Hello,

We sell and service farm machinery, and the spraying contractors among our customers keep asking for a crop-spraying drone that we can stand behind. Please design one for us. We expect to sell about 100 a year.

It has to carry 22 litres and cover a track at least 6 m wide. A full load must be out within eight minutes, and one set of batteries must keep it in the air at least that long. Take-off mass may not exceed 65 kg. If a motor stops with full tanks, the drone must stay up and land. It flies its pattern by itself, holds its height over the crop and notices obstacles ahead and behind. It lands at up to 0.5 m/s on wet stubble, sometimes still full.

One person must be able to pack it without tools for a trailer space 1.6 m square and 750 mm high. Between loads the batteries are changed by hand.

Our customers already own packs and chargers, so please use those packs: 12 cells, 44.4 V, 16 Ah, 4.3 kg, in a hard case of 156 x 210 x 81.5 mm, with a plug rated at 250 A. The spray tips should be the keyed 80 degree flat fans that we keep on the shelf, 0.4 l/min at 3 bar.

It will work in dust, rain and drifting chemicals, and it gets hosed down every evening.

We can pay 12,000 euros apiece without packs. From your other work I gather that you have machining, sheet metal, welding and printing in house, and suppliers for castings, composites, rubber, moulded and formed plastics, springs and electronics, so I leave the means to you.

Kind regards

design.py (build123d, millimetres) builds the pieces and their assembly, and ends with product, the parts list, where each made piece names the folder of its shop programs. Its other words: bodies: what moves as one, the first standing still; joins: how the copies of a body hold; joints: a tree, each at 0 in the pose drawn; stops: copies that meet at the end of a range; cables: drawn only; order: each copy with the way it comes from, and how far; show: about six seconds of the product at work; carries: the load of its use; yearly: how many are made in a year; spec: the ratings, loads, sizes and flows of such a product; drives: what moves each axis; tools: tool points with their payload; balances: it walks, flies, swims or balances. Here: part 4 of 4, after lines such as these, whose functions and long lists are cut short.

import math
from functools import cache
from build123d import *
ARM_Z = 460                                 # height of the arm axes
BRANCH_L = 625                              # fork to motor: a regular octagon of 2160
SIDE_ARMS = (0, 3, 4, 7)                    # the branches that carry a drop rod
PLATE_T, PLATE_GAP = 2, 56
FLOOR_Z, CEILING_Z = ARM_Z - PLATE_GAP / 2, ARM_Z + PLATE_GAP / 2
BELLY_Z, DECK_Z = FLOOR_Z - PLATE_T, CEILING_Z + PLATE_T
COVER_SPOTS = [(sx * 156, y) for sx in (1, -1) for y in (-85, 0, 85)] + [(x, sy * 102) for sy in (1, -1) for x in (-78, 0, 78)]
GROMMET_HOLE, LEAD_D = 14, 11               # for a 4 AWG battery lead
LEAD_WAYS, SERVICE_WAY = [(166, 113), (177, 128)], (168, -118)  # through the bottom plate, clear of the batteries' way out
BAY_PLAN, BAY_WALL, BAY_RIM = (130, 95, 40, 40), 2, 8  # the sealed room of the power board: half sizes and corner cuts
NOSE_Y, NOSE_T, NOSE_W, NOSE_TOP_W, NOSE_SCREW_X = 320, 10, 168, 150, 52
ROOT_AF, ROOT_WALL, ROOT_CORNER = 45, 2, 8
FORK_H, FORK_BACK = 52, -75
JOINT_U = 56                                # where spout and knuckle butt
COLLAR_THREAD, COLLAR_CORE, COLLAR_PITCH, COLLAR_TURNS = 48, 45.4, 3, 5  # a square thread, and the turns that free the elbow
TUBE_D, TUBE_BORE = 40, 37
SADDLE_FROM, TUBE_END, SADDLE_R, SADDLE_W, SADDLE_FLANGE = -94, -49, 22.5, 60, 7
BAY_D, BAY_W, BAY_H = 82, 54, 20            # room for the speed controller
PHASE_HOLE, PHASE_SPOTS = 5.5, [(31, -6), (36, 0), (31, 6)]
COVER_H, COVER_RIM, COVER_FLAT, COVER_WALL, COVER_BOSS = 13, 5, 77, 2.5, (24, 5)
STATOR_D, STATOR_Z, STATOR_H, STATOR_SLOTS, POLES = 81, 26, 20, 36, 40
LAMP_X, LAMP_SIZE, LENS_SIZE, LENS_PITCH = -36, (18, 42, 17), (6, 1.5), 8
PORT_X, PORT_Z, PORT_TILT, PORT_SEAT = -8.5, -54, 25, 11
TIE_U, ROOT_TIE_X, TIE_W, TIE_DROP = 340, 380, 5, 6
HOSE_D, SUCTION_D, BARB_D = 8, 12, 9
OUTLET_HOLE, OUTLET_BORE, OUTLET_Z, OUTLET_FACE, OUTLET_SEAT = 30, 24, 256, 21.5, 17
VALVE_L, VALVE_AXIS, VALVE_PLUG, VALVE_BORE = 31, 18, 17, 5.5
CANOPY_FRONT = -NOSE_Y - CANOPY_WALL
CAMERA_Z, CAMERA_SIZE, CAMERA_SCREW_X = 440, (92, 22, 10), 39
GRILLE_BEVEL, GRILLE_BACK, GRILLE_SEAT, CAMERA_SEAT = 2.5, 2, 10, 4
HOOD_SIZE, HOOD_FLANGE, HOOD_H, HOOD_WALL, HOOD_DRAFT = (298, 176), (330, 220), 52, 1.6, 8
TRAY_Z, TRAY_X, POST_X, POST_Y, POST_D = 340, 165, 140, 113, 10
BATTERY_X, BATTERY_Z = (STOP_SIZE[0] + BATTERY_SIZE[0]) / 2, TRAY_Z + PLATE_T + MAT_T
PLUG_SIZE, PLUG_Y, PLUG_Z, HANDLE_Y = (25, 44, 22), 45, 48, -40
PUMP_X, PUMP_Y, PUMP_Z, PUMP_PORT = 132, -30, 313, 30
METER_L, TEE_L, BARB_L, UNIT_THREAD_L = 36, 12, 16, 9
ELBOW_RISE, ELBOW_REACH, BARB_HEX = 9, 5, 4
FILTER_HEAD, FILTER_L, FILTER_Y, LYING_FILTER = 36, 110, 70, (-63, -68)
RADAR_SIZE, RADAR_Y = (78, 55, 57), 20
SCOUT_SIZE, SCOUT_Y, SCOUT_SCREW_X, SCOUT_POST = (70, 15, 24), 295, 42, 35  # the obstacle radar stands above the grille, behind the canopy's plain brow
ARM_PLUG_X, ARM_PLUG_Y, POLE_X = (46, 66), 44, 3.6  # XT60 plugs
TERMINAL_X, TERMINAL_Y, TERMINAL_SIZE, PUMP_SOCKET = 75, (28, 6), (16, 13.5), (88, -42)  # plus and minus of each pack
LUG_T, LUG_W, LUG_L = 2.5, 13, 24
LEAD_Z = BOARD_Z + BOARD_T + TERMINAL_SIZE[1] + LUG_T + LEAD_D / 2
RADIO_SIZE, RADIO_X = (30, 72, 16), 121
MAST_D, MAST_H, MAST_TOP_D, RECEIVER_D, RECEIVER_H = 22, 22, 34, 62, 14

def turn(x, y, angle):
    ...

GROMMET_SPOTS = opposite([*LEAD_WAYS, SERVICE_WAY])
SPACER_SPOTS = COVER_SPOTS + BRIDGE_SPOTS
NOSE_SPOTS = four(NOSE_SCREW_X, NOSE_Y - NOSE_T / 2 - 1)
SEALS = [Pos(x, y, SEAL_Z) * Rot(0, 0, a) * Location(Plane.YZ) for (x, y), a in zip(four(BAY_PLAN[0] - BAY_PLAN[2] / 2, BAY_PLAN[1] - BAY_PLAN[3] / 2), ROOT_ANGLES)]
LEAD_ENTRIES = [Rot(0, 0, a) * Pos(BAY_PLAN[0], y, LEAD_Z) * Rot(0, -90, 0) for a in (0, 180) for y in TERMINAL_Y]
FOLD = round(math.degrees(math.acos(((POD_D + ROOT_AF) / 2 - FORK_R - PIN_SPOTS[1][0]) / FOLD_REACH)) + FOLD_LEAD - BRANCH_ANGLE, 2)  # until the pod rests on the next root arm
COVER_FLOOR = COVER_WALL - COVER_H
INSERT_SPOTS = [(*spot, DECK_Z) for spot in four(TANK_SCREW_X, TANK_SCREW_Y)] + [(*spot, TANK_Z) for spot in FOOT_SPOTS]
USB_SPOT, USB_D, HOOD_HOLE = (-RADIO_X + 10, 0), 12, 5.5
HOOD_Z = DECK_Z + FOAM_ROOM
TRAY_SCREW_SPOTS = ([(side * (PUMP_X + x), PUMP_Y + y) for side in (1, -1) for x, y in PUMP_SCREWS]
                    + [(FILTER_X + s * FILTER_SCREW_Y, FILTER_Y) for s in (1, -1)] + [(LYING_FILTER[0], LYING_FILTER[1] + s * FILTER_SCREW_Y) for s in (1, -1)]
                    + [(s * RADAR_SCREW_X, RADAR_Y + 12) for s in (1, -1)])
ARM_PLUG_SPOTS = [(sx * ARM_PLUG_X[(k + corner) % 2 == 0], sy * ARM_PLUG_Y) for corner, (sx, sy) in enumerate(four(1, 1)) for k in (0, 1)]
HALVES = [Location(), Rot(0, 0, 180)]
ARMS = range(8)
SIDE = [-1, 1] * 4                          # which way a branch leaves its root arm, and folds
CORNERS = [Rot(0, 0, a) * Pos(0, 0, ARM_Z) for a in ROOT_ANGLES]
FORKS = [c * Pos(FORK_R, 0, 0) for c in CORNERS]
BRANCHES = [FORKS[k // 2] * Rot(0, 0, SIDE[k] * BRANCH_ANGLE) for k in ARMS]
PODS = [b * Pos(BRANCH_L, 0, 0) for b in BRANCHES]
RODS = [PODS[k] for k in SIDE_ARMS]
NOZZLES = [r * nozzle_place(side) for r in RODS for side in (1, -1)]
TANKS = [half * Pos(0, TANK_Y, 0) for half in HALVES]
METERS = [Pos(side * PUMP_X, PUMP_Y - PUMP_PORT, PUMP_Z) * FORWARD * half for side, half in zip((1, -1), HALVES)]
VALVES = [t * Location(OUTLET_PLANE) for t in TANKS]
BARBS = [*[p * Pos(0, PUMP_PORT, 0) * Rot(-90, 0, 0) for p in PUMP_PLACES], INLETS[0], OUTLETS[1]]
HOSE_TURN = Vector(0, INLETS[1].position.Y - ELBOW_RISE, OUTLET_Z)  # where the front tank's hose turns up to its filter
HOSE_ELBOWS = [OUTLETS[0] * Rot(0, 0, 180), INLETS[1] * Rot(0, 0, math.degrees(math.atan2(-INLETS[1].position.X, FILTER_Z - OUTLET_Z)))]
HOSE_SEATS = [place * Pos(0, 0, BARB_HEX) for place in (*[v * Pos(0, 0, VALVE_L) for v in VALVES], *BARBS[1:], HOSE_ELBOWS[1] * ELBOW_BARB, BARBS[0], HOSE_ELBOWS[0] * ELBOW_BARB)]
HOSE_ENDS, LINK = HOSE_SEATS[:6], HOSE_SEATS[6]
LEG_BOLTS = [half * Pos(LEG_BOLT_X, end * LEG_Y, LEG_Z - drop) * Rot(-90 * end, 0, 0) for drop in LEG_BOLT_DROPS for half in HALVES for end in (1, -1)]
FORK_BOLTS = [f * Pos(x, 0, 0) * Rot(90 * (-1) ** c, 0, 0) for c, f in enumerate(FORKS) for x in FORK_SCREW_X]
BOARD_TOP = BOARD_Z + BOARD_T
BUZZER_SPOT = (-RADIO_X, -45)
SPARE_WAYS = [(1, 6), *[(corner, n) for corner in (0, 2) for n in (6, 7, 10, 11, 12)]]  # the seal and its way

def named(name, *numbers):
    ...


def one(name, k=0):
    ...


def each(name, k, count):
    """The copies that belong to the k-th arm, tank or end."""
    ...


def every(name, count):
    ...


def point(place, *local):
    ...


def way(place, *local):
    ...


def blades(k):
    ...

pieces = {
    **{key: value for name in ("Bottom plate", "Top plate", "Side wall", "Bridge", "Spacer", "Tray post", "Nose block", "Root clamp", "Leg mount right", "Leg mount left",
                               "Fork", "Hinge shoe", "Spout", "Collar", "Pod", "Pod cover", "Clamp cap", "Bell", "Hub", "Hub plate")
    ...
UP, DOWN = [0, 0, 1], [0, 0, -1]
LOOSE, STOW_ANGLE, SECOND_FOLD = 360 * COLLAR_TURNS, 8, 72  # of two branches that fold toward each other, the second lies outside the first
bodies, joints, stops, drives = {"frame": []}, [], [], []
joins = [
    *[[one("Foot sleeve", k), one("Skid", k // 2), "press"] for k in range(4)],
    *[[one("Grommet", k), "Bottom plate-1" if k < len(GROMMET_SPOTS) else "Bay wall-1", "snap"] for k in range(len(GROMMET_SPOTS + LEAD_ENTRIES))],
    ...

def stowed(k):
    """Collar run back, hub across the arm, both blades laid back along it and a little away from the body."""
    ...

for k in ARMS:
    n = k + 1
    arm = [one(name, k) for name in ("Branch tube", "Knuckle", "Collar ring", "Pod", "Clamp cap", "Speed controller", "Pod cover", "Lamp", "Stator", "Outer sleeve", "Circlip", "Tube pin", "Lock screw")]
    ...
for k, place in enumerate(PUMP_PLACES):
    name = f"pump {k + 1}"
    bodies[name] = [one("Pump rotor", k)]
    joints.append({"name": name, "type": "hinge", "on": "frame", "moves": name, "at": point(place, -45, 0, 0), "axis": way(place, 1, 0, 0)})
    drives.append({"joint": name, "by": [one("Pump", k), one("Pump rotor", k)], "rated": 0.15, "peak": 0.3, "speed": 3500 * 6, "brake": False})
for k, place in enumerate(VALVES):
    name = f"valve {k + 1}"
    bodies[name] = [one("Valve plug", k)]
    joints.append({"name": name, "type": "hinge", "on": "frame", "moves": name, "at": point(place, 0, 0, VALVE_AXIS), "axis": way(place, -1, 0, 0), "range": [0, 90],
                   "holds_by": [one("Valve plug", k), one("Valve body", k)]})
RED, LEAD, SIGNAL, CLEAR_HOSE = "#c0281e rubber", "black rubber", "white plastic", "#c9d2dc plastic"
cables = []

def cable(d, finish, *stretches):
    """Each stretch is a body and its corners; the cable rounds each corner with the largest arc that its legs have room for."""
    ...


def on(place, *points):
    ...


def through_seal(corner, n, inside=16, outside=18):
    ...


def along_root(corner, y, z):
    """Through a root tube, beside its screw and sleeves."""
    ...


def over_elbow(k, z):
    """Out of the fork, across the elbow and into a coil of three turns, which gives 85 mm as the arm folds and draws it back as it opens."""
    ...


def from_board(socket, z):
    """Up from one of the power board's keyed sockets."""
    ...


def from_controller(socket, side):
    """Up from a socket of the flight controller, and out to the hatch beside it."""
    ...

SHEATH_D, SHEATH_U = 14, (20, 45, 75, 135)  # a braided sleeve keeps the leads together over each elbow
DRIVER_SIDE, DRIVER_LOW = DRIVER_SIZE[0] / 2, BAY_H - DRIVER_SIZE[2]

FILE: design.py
for k in ARMS:
    corner, side, (px, py), arm = k // 2, SIDE[k], ARM_PLUG_SPOTS[k], f"arm {k + 1}"
    sx, first = math.copysign(1, px), 3 * (side > 0)
    for finish, pole in ((RED, 1), (LEAD, -1)):
        plug = [(px + POLE_X * pole, py, z) for z in (BOARD_TOP + 24, BOARD_TOP + 43)]
        fixed, moving = over_elbow(k, 2.3 * pole - 1)
        cable(4.5, finish, ("frame", plug + through_seal(corner, first + (pole < 0), inside=13) + along_root(corner, side * 5.5, 6 * pole) + fixed),
              (arm, moving + on(PODS[k], *[(x, 5.5 * pole, DRIVER_LOW + 4) for x in (-100, TUBE_END, -DRIVER_SIDE)])))
    fixed, moving = over_elbow(k, 4.7)
    cable(2, SIGNAL, ("frame", from_controller(f"rotor {k + 1}", sx) + through_seal(corner, first + 2) + along_root(corner, side * 5.5, 10.5) + fixed),
          (arm, moving + on(PODS[k], *[(x, 0, DRIVER_LOW + 7) for x in (-100, TUBE_END, -DRIVER_SIDE)])))
    cable(SHEATH_D, "black fabric", *[(body, on(BRANCHES[k], *[(u, 0, 0) for u in stations])) for body, stations in (("frame", SHEATH_U[:2]), (arm, SHEATH_U[2:]))])
    for x, y in PHASE_SPOTS:
        cable(4.5, LEAD, (arm, on(PODS[k], (DRIVER_SIDE, y, DRIVER_LOW + 2.5), (x, y, DRIVER_LOW + 2.5), (x, y, BAY_H), (x, y, STATOR_Z - 2))))
    for finish, y in ((RED, 0.8), (LEAD, -0.8)):
        cable(1.4, finish, (arm, on(PODS[k], (-DRIVER_SIDE, y, DRIVER_LOW + 2), (LAMP_X + 4, y, DRIVER_LOW + 2), (LAMP_X + 4, y, COVER_FLOOR), (LAMP_X + 4, y, -COVER_H))))

for half, end, corners in zip(HALVES, ("front", "rear"), ((3, 2), (1, 0))):
    for finish, (x, y), pole_y in zip((RED, LEAD), LEAD_WAYS, TERMINAL_Y):  # battery leads; they swing aside when the pack slides out
        cable(LEAD_D, finish, ("frame", on(half, (x, PLUG_Y + PLUG_SIZE[1] / 2, BATTERY_Z + PLUG_Z), (x, y, BATTERY_Z + PLUG_Z), (x, y, BELLY_Z + PLATE_T / 2), (x, y, LEAD_Z), (x, pole_y, LEAD_Z),
                                           (BAY_PLAN[0], pole_y, LEAD_Z), (TERMINAL_X + LUG_L, pole_y, LEAD_Z))))
    cable(3.5, LEAD, ("frame", from_board(f"{end} camera", 466) + through_seal(corners[0], 9)
                      + on(half, (130, -140, 452), (130, -255, 452), (85, -296, 452), (0, -296, CAMERA_Z + 4), (0, -NOSE_Y + NOSE_T, CAMERA_Z + 4), (0, CANOPY_FRONT - CAMERA_SEAT, CAMERA_Z + 4))))
    cable(3.5, LEAD, ("frame", from_board(f"{end} radar", 466) + through_seal(corners[1], 9)
                      + on(half, (-130, -140, 452), (-130, -250, 452), (-124, -280, 478), (-117, -285, 502), (-74, -SCOUT_Y, 537), (-SCOUT_SIZE[0] / 2, -SCOUT_Y, 537))))


def to_underside(sx, n, bottom=TRAY_Z - 10):
    """Out through a seal and a grommet, and down beside a post, so that the battery's way stays free."""
    x, y = [sx * (v + offset) for v, offset in zip(SERVICE_WAY, turn(3, 0, 60 * n))]
    return through_seal(2 + sx, n, outside=12) + [(x, y, z) for z in (456, FLOOR_Z + 2, BELLY_Z - 2, TRAY_Z + 4, bottom)]


for k, sx in enumerate((1, -1)):
    def pump(dy):
        return [(sx * x, PUMP_Y + dy, PUMP_Z + 8) for x in (SERVICE_WAY[0], PUMP_X + 18)]

    for finish, pole, n in ((RED, -1, 11), (LEAD, 1, 12)):  # pump supply
        cable(2.5, finish, ("frame", [(sx * PUMP_SOCKET[0], sx * (PUMP_SOCKET[1] + 2.5 * pole), z) for z in (BOARD_TOP, 462)] + to_underside(sx, n) + pump(1.5 * pole)))
    cable(2.5, SIGNAL, ("frame", from_controller(f"pump {k + 1}", sx) + to_underside(sx, 10) + pump(5)))
    cable(2.5, LEAD, ("frame", from_controller(f"flowmeter {k + 1}", sx) + to_underside(sx, 8) + [(sx * x, PUMP_Y - PUMP_PORT - METER_L / 2, PUMP_Z + 6) for x in (SERVICE_WAY[0], PUMP_X + 14)]))
cable(2.5, LEAD, ("frame", from_board("altitude radar", 458) + to_underside(-1, 7, TRAY_Z - 14) + [(-150, 90, TRAY_Z - 7), (-80, 42, TRAY_Z - 5), (-RADAR_SIZE[0] / 2, 42, TRAY_Z - 5)]))
for k, corner in enumerate((0, 2)):
    cable(2.5, LEAD, ("frame", from_controller(f"receiver {k + 1}", 1 - corner) + through_seal(corner, 8) + along_root(corner, 3.5, 13.5)
                      + on(FORKS[corner], (-24, 0, 7), (0, 0, 7), (0, 0, 16), (0, 0, FORK_H / 2 + MAST_H))))
cable(2.5, LEAD, ("frame", [(RADIO_X, -RADIO_SIZE[1] / 2 - 8, DECK_Z + 8), (RADIO_X, -58, DECK_Z + 8), (84, -56, DECK_Z + 8)] + through_seal(3, 7, inside=22) + along_root(3, 3.5, 13.5)
                  + on(FORKS[3], (-24, 0, 7), (0, 0, 7), (0, 0, FORK_H / 2 - 9))))  # antenna
cable(2.5, LEAD, ("frame", from_board("beacon", 458) + through_seal(3, 6) + along_root(3, 4, -12) + on(FORKS[3], (-24, 0, -7), (0, 0, -7), (0, 0, 9 - FORK_H / 2))))
RADIO_SIDE = RADIO_X - RADIO_SIZE[0] / 2
cable(3, LEAD, ("frame", from_board("radio", 476) + [(60, 16, 476), (72, 16, DECK_Z + 8), (RADIO_SIDE, 16, DECK_Z + 8)]))
cable(3, LEAD, ("frame", from_controller("supply", -1) + [(-50, 10, 478)] + from_board("controller", 478)[::-1]))  # with the CAN bus, the pack's voltage and both packs' currents
cable(2.5, LEAD, ("frame", from_controller("radio", 1) + [(80, -16, DECK_Z + 8), (RADIO_SIDE, -16, DECK_Z + 8)]))
cable(2.5, LEAD, ("frame", from_controller("buzzer", -1) + [(-90, BUZZER_SPOT[1], DECK_Z + 5), (BUZZER_SPOT[0] + 12, BUZZER_SPOT[1], DECK_Z + 5)]))
cable(2.5, LEAD, ("frame", from_controller("USB", -1) + [(*USB_SPOT, DECK_Z + 20), (*USB_SPOT, HOOD_Z + HOOD_H - 14)]))

# Liquid: sump, valve, filter, pump, flowmeter, tee, and on under the side arms to the drop rods.
TIPS = [point(place, 0, 0, BARB_L - BARB_HEX) for place in HOSE_ENDS]
U_TURN_Y, TEE_Y = TIPS[2][1] + 39, PUMP_Y - PUMP_PORT - METER_L
for points in ([TIPS[0], (0, 100, OUTLET_Z), (35, FILTER_Y, PUMP_Z), TIPS[3]], [TIPS[1], HOSE_TURN, TIPS[5]], [TIPS[4], *[(x, U_TURN_Y, z) for x, _, z in (TIPS[4], TIPS[2])], TIPS[2]]):
    cable(SUCTION_D, CLEAR_HOSE, ("frame", points))
FRONT_HOSE = [(PUMP_X, TEE_Y - 2 * TEE_L - 3, PUMP_Z), (PUMP_X, -160, PUMP_Z), (165, -232, 385)]
REAR_HOSE = [(PUMP_X + 20, TEE_Y - TEE_L + 3, PUMP_Z), (190, TEE_Y - TEE_L + 3, PUMP_Z), (190, 110, 322), (226, 180, 384)]
for k in SIDE_ARMS:
    x, y, _ = point(PODS[k], 0, 0, 0)
    root_z, tie_z = -ROOT_AF / 2 - TIE_DROP, -TUBE_D / 2 - TIE_DROP
    mouth = [(PORT_X - 8 + dx, 0, PORT_Z + dz) for dx, dz in (turn(-reach, 0, -PORT_TILT) for reach in (64, 34))]
    under_root = on(CORNERS[k // 2], *[(ROOT_TIE_X + dx, 0, root_z) for dx in (-36, -TIE_W / 2, TIE_W / 2, 30)], (470, SIDE[k] * 12, -50))
    cable(HOSE_D, CLEAR_HOSE, ("frame", [(math.copysign(px, x), py, pz) for px, py, pz in (FRONT_HOSE if y < 0 else REAR_HOSE)] + under_root),
          (f"arm {k + 1}", on(BRANCHES[k], (130, SIDE[k] * 10, -62), *[(TIE_U + du, 0, tie_z) for du in (-40, -TIE_W / 2, TIE_W / 2, 40)], (450, 0, -34)) + on(PODS[k], *mouth)))


# ---------------------------------------------------------------- order of assembly
def put(names, direction=None, travel=30, **more):
    step = {"put": [names] if isinstance(names, str) else names, **more}
    return {**step, "from": list(direction), "travel": travel} if direction else step


def group(name, *steps):
    return {"group": name, "steps": list(steps)}


def root_arm(c):
    bolt = FORK_BOLTS[2 * c]
    steps = [put(one("Root tube", c)), put(each("Crush sleeve", c, 2), way(bolt, 0, 0, 1), 50), put(one("Fork", c), way(FORKS[c], 1, 0, 0), 60),
             put(each("Fork bolt", c, 2), way(bolt, 0, 0, 1), 90), put(each("Fork nut", c, 2), way(bolt, 0, 0, -1), 40)]
    for k in (2 * c, 2 * c + 1):
        steps += [put(one("Spout", k), way(BRANCHES[k], 1, 0, 0)), put(each("Spout screw", k, 4), way(BRANCHES[k], 1, 0, 0))]
    return [group(f"root arm {c + 1}", *steps), put(f"@root arm {c + 1}", UP, 60)]


def root_clamps(first, outward):
    """Four halves, each with its two dowels pressed in."""
    return [step for k in range(first, first + 4) for step in (group(f"clamp {k + 1}", put(one("Root clamp", k)), put(each("Clamp dowel", k, 2), outward, 10)), put(f"@clamp {k + 1}", UP))]


def bay():
    steps = [put("Bay wall-1"), put("Bay gasket-1", DOWN), put("Bay gasket-2", UP), *[put(one("Cable seal", c), way(SEALS[c], 0, 0, 1), 10) for c in range(4)]]
    steps += [put(one("Seal plug", k), way(SEALS[c], 0, 0, 1), 10) for k, (c, _) in enumerate(SPARE_WAYS)]
    steps += [put(one("Grommet", len(GROMMET_SPOTS) + k), way(place, 0, 0, 1), 10) for k, place in enumerate(LEAD_ENTRIES)]
    return [group("bay", *steps), put("@bay", UP, 60)]


def along_z(name, k, places, travel=14):
    return put(one(name, k), way(places[k], 0, 0, 1), travel)


def hose_end(k):
    return [along_z("Hose end", k, HOSE_SEATS), along_z("Hose clamp", k, HOSE_SEATS)]


def tank(k):
    return [group(f"tank {k + 1}", put(one("Tank", k)), put(each("Tank insert", k, len(INSERT_SPOTS)), DOWN, 20), put(one("Tank outlet", k), DOWN),
                  put([one("Valve body", k), one("Valve plug", k)], way(VALVES[k], 0, 0, 1), 12), *hose_end(k),
                  put(each("Tank foot", k, 4), DOWN), put(each("Tank screw", k + 1, 8), DOWN, 45), put(one("Tank neck", k), UP), put(one("Cap gasket", k), UP), put(one("Tank cap", k), UP), put(one("Vent valve", k), UP)),
            put(f"@tank {k + 1}", UP, 340), put(each("Tank screw", k, 4), DOWN, 80)]


def tray():
    steps = [put("Tray-1"), put("Battery stop-1", UP), put(every("Tray screw", 2), DOWN, 15), put("Altitude radar-1", DOWN)]
    fittings = [[*hose_end(3), put("Link hose-1", [0, -1, 0], 14), put(named("Hose clamp", 7), [0, -1, 0], 60), put(named("Hose clamp", 6), [0, -1, 0], 14)], hose_end(4) + hose_end(5)]
    for k in range(2):
        steps += [group(f"filter {k + 1}", put([one(f"Filter {part}", k) for part in ("head", "nut", "bowl")]), along_z("Hose barb", k + 2, BARBS), along_z("Hose elbow", k, HOSE_ELBOWS), *fittings[k]),
                  put(f"@filter {k + 1}", DOWN, 70),
                  group(f"pump unit {k + 1}", put([one("Pump", k), one("Pump rotor", k)]), along_z("Flowmeter", k, METERS), along_z("Hose barb", k, BARBS), *(hose_end(2) if k else [])),
                  put(f"@pump unit {k + 1}", path=[[0, -14, 0], [0, -14, -70]]) if k == 0 else put(f"@pump unit {k + 1}", DOWN, 70)]
    return [group("tray", *steps, put(named("Tray screw", *range(2, 2 + len(TRAY_SCREW_SPOTS))), UP, 15), put(every("Battery mat", 4), UP)), put("@tray", DOWN, 340),
            put(each("Post screw", 1, 4), DOWN, 340), put(every("Hose tee", 2), [0, -1, 0], 250)]


def nose(k):
    out = way(HALVES[k], 0, -1, 0)
    return [put(one("Canopy", k), out, 100), put(one("Grille", k), out), put(each("Grille screw", k, 4), out),
            put([one("Camera", k), one("Camera glass", k)], out), put(each("Camera screw", k, 2), out)]


def branch(k):
    n, out = k + 1, way(BRANCHES[k], 1, 0, 0)
    rings = [[one("Bearing outer ring", 2 * k + j), one("Bearing inner ring", 2 * k + j)] for j in (0, 1)]
    washers = each("Blade washer", k, 4)
    r = SIDE_ARMS.index(k) if k in SIDE_ARMS else None
    socket = [] if r is None else [group(f"socket {n}", put(one("Rod socket", r)), put(one("Rod pin", r), UP)), put(f"@socket {n}", DOWN), put(one("Rod nut", r), UP)]
    cover = group(f"pod cover {n}", put(one("Pod cover", k)), *socket, put(each("Cover sleeve", k, 4), UP))
    rotor = group(f"bell {n}", put(one("Bell", k)), put(one("Shaft", k), UP, 45), put(one("Magnet ring", k), DOWN, 40))
    motor = group(f"motor {n}", put(one("Pod", k)), put(rings[1], DOWN, 50), put(one("Outer sleeve", k), DOWN, 50), put(one("Inner sleeve", k), DOWN, 50), put(rings[0], DOWN), put(one("Circlip", k), DOWN),
                  put(one("Stator", k), UP), rotor, put(f"@bell {n}", UP, 45),
                  put(one("Shaft washer", k), DOWN), put(one("Shaft screw", k), DOWN), put(one("Speed controller", k), DOWN), cover, put(f"@pod cover {n}", DOWN),
                  put(each("Pod cover screw", k, 2), DOWN), put(one("Lamp", k), DOWN), put(each("Lamp screw", k, 2), DOWN, 40))
    steps = [group(f"branch {n}", put(one("Knuckle", k)), put(one("Hinge washer", 2 * k), DOWN), put(one("Hinge washer", 2 * k + 1), UP),
                   put(one("Collar ring", k), out, 60), put(one("Branch tube", k), out, 60), put(one("Tube pin", k), UP, 10)),
             put(f"@branch {n}", out, 60), put(one("Hinge shoe", k), UP), put(one("Hinge pin", k), DOWN, 70), put(one("Hinge spring", k), UP, 20), put(one("Hinge nut", k), UP, 20),
             put(one("Collar", k), path=[way(BRANCHES[k], u, 0, 0) for u in (COLLAR_TURNS * COLLAR_PITCH, BRANCH_L - 80)], lead=COLLAR_PITCH, at=point(BRANCHES[k], JOINT_U, 0, 0)),
             motor, put(f"@motor {n}", out, 60), put(one("Lock screw", k), UP, 20), put(one("Clamp cap", k), DOWN), put(each("Pinch screw", k, 4), UP, 40),
             put(one("Hub", k), UP), put(each("Hub screw", k, 4) + each("Blade ring", k, 2), UP), put(washers[0::2], UP), put(blades(k), UP), put(washers[1::2], UP), put(one("Hub plate", k), UP), put(each("Blade bolt", k, 2), UP)]
    if socket:
        steps += [put(one("Hose fitting", r), way(BRANCHES[k], -1, 0, 0), 8), put(one("Drop rod", r), DOWN), put(one("Rod gasket", r), DOWN), put(one("Nozzle body", r), DOWN),
                  *[put(one(name, j), way(NOZZLES[j], 0, 0, 1)) for j in (2 * r, 2 * r + 1) for name in ("Nozzle tip", "Nozzle cap")], put(one("Hose tie", r), in_place="tied")]
    return steps


UNDER_SCREWS = len(SPACER_SPOTS + NOSE_SPOTS)
order = [
    put("Bottom plate-1"), put(every("Grommet", len(GROMMET_SPOTS)), UP, 10),
    put(every("Spacer", len(SPACER_SPOTS)) + every("Nose block", 2) + every("Standoff", 4), UP), put(every("Frame screw", UNDER_SCREWS) + every("Standoff screw", 4), DOWN, 15),
    put(every("Tray post", 4) + each("Battery mat", 1, 4), DOWN), put(every("Post screw", 4), UP, 15), *bay(),
    *root_clamps(0, DOWN), *[step for c in range(4) for step in root_arm(c)], *root_clamps(4, UP), put(every("Side wall", 2), UP),
    group("deck", put("Top plate-1"), put(every("Radar post", 4), UP), put(each("Radar screw", 1, 4), DOWN, 15), put(every("Obstacle radar", 2), UP), put(every("Radar screw", 4), UP, 45)), put("@deck", UP),
    put(named("Frame screw", *range(UNDER_SCREWS, UNDER_SCREWS + 4)), UP, 15), put(every("Leg mount right", 2) + every("Leg mount left", 2), DOWN), put(every("Corner bolt", 16), UP, 80),
    put(every("Shoulder", 4), UP), put(every("Root bush", 4), UP, 70), put(every("Root screw", 4), UP, 135),
    *[step for k in range(2) for step in (group(f"skid {k + 1}", put(one("Skid", k)), put(each("Foot sleeve", k, 2), along=one("Skid", k))), put(f"@skid {k + 1}", way(HALVES[k], 1, 0, 0), 60))],
    *[step for k, place in enumerate(LEG_BOLTS) for step in (put(one("Leg bolt", k), way(place, 0, 0, 1), 50), put(one("Leg nut", k), way(place, 0, 0, -1), 12))],
    *tray(), *tank(0), *tank(1),
    group("board", put("Power board-1"), put(every("Arm socket", 8) + every("Battery terminal", 4) + every("Current shunt", 2), UP)), put("@board", UP, 230), put(every("Board screw", 4), UP, 60),
    put(every("Battery lug", 4), UP, 60), put(every("Lug screw", 4), UP, 60), put(every("Arm plug", 8), UP, 40),
    put("Bridge-1", UP), put(every("Bridge screw", 2), UP),
    put(every("Damping pad", 2) + ["Radio-1", "Buzzer-1"], UP), put("Flight controller-1", UP),
    group("cover", put("Centre cover-1"), put("USB port-1", UP), put("Panel nut-1", DOWN, 60), put("Cover gasket-1", DOWN)), put("@cover", UP, 200),
    put(every("Cover bush", len(COVER_SPOTS)), UP), put(every("Cover screw", len(COVER_SPOTS)), UP),
    *nose(0), *nose(1), *[step for k in ARMS for step in branch(k)],
    put(every("Root tie", 4), in_place="tied"),
    put(every("Receiver mast", 2) + ["Antenna-1", "Blanking screw-1"], UP, 15), put(every("Satellite receiver", 2), UP), put("Beacon-1", DOWN, 15),
    *[put(one("Battery", k), way(HALVES[k], 1, 0, 0), 200) for k in range(2)], put(every("Battery strap", 2), in_place="tied"),
    *[put(one("Battery plug", k), way(HALVES[k], 1, 0, 0), 20) for k in range(2)],
]


def running(turns, pumped):
    return {**{f"rotor {k + 1}": 360 * turns for k in ARMS}, **{f"pump {k + 1}": 360 * pumped for k in range(2)}}


SPRAY_TURNS, ROD_INLET = 8, (PORT_X - 2, 0, PORT_Z)

product = {
    "name": "Eight-rotor crop spraying drone, 22 litres",
    "yearly": 100,
    "balances": True,
    "pieces": pieces, "bodies": bodies, "joins": joins, "joints": joints, "stops": stops, "drives": drives, "cables": cables, "order": order,
    "tools": [{"on": one("Tank", k), "at": point(TANKS[k], 0, 0, ARM_Z - 20), "payload_kg": 11.35} for k in range(2)],
    "carries": [{"on": every("Tank", 2), "newtons": 223}],
    "show": [
        {"light": True, "seconds": 0.3},
        {"move": running(2, 0), "seconds": 0.9},
        {"move": running(SPRAY_TURNS, 6), "seconds": 2.2, "steady": True},
        {"move": {name: value + 360 * SPRAY_TURNS * name.startswith("rotor") for k in ARMS for name, value in stowed(k).items()}, "seconds": 1},
        {"move": {f"fold {k + 1}": FOLD for k in ARMS if SIDE[k] > 0}, "seconds": 1},
        {"move": {f"fold {k + 1}": SECOND_FOLD for k in ARMS if SIDE[k] < 0}, "seconds": 0.9}],
    "spec": {"grams": 32100,  # an estimate: dry, with both batteries
             "volts": 44.4,
             "loads": [{"on": "Pod-1", "newtons": 150, "way": UP}],  # a rotor at full thrust
             "flows": [{"of": "water", "bar": 3, "in": point(RODS[0], *ROD_INLET), "out": point(place, 0, 0, 13), "bore": 3} for place in NOZZLES[:2]] + [
                 {"of": "water", "bar": 0.04, "in": point(TANKS[k], 0, 0, OUTLET_Z), "out": point(VALVES[k], *mouth), "open": {f"valve {k + 1}": angle}, "shut": {f"valve {k + 1}": 45}, "bore": 5}
                 for k in range(2) for mouth, angle in (((0, 0, VALVE_L + BARB_L - 2), 0), ((0, -18, VALVE_AXIS), 90))]},  # each tank to its filter, and to its drain
}
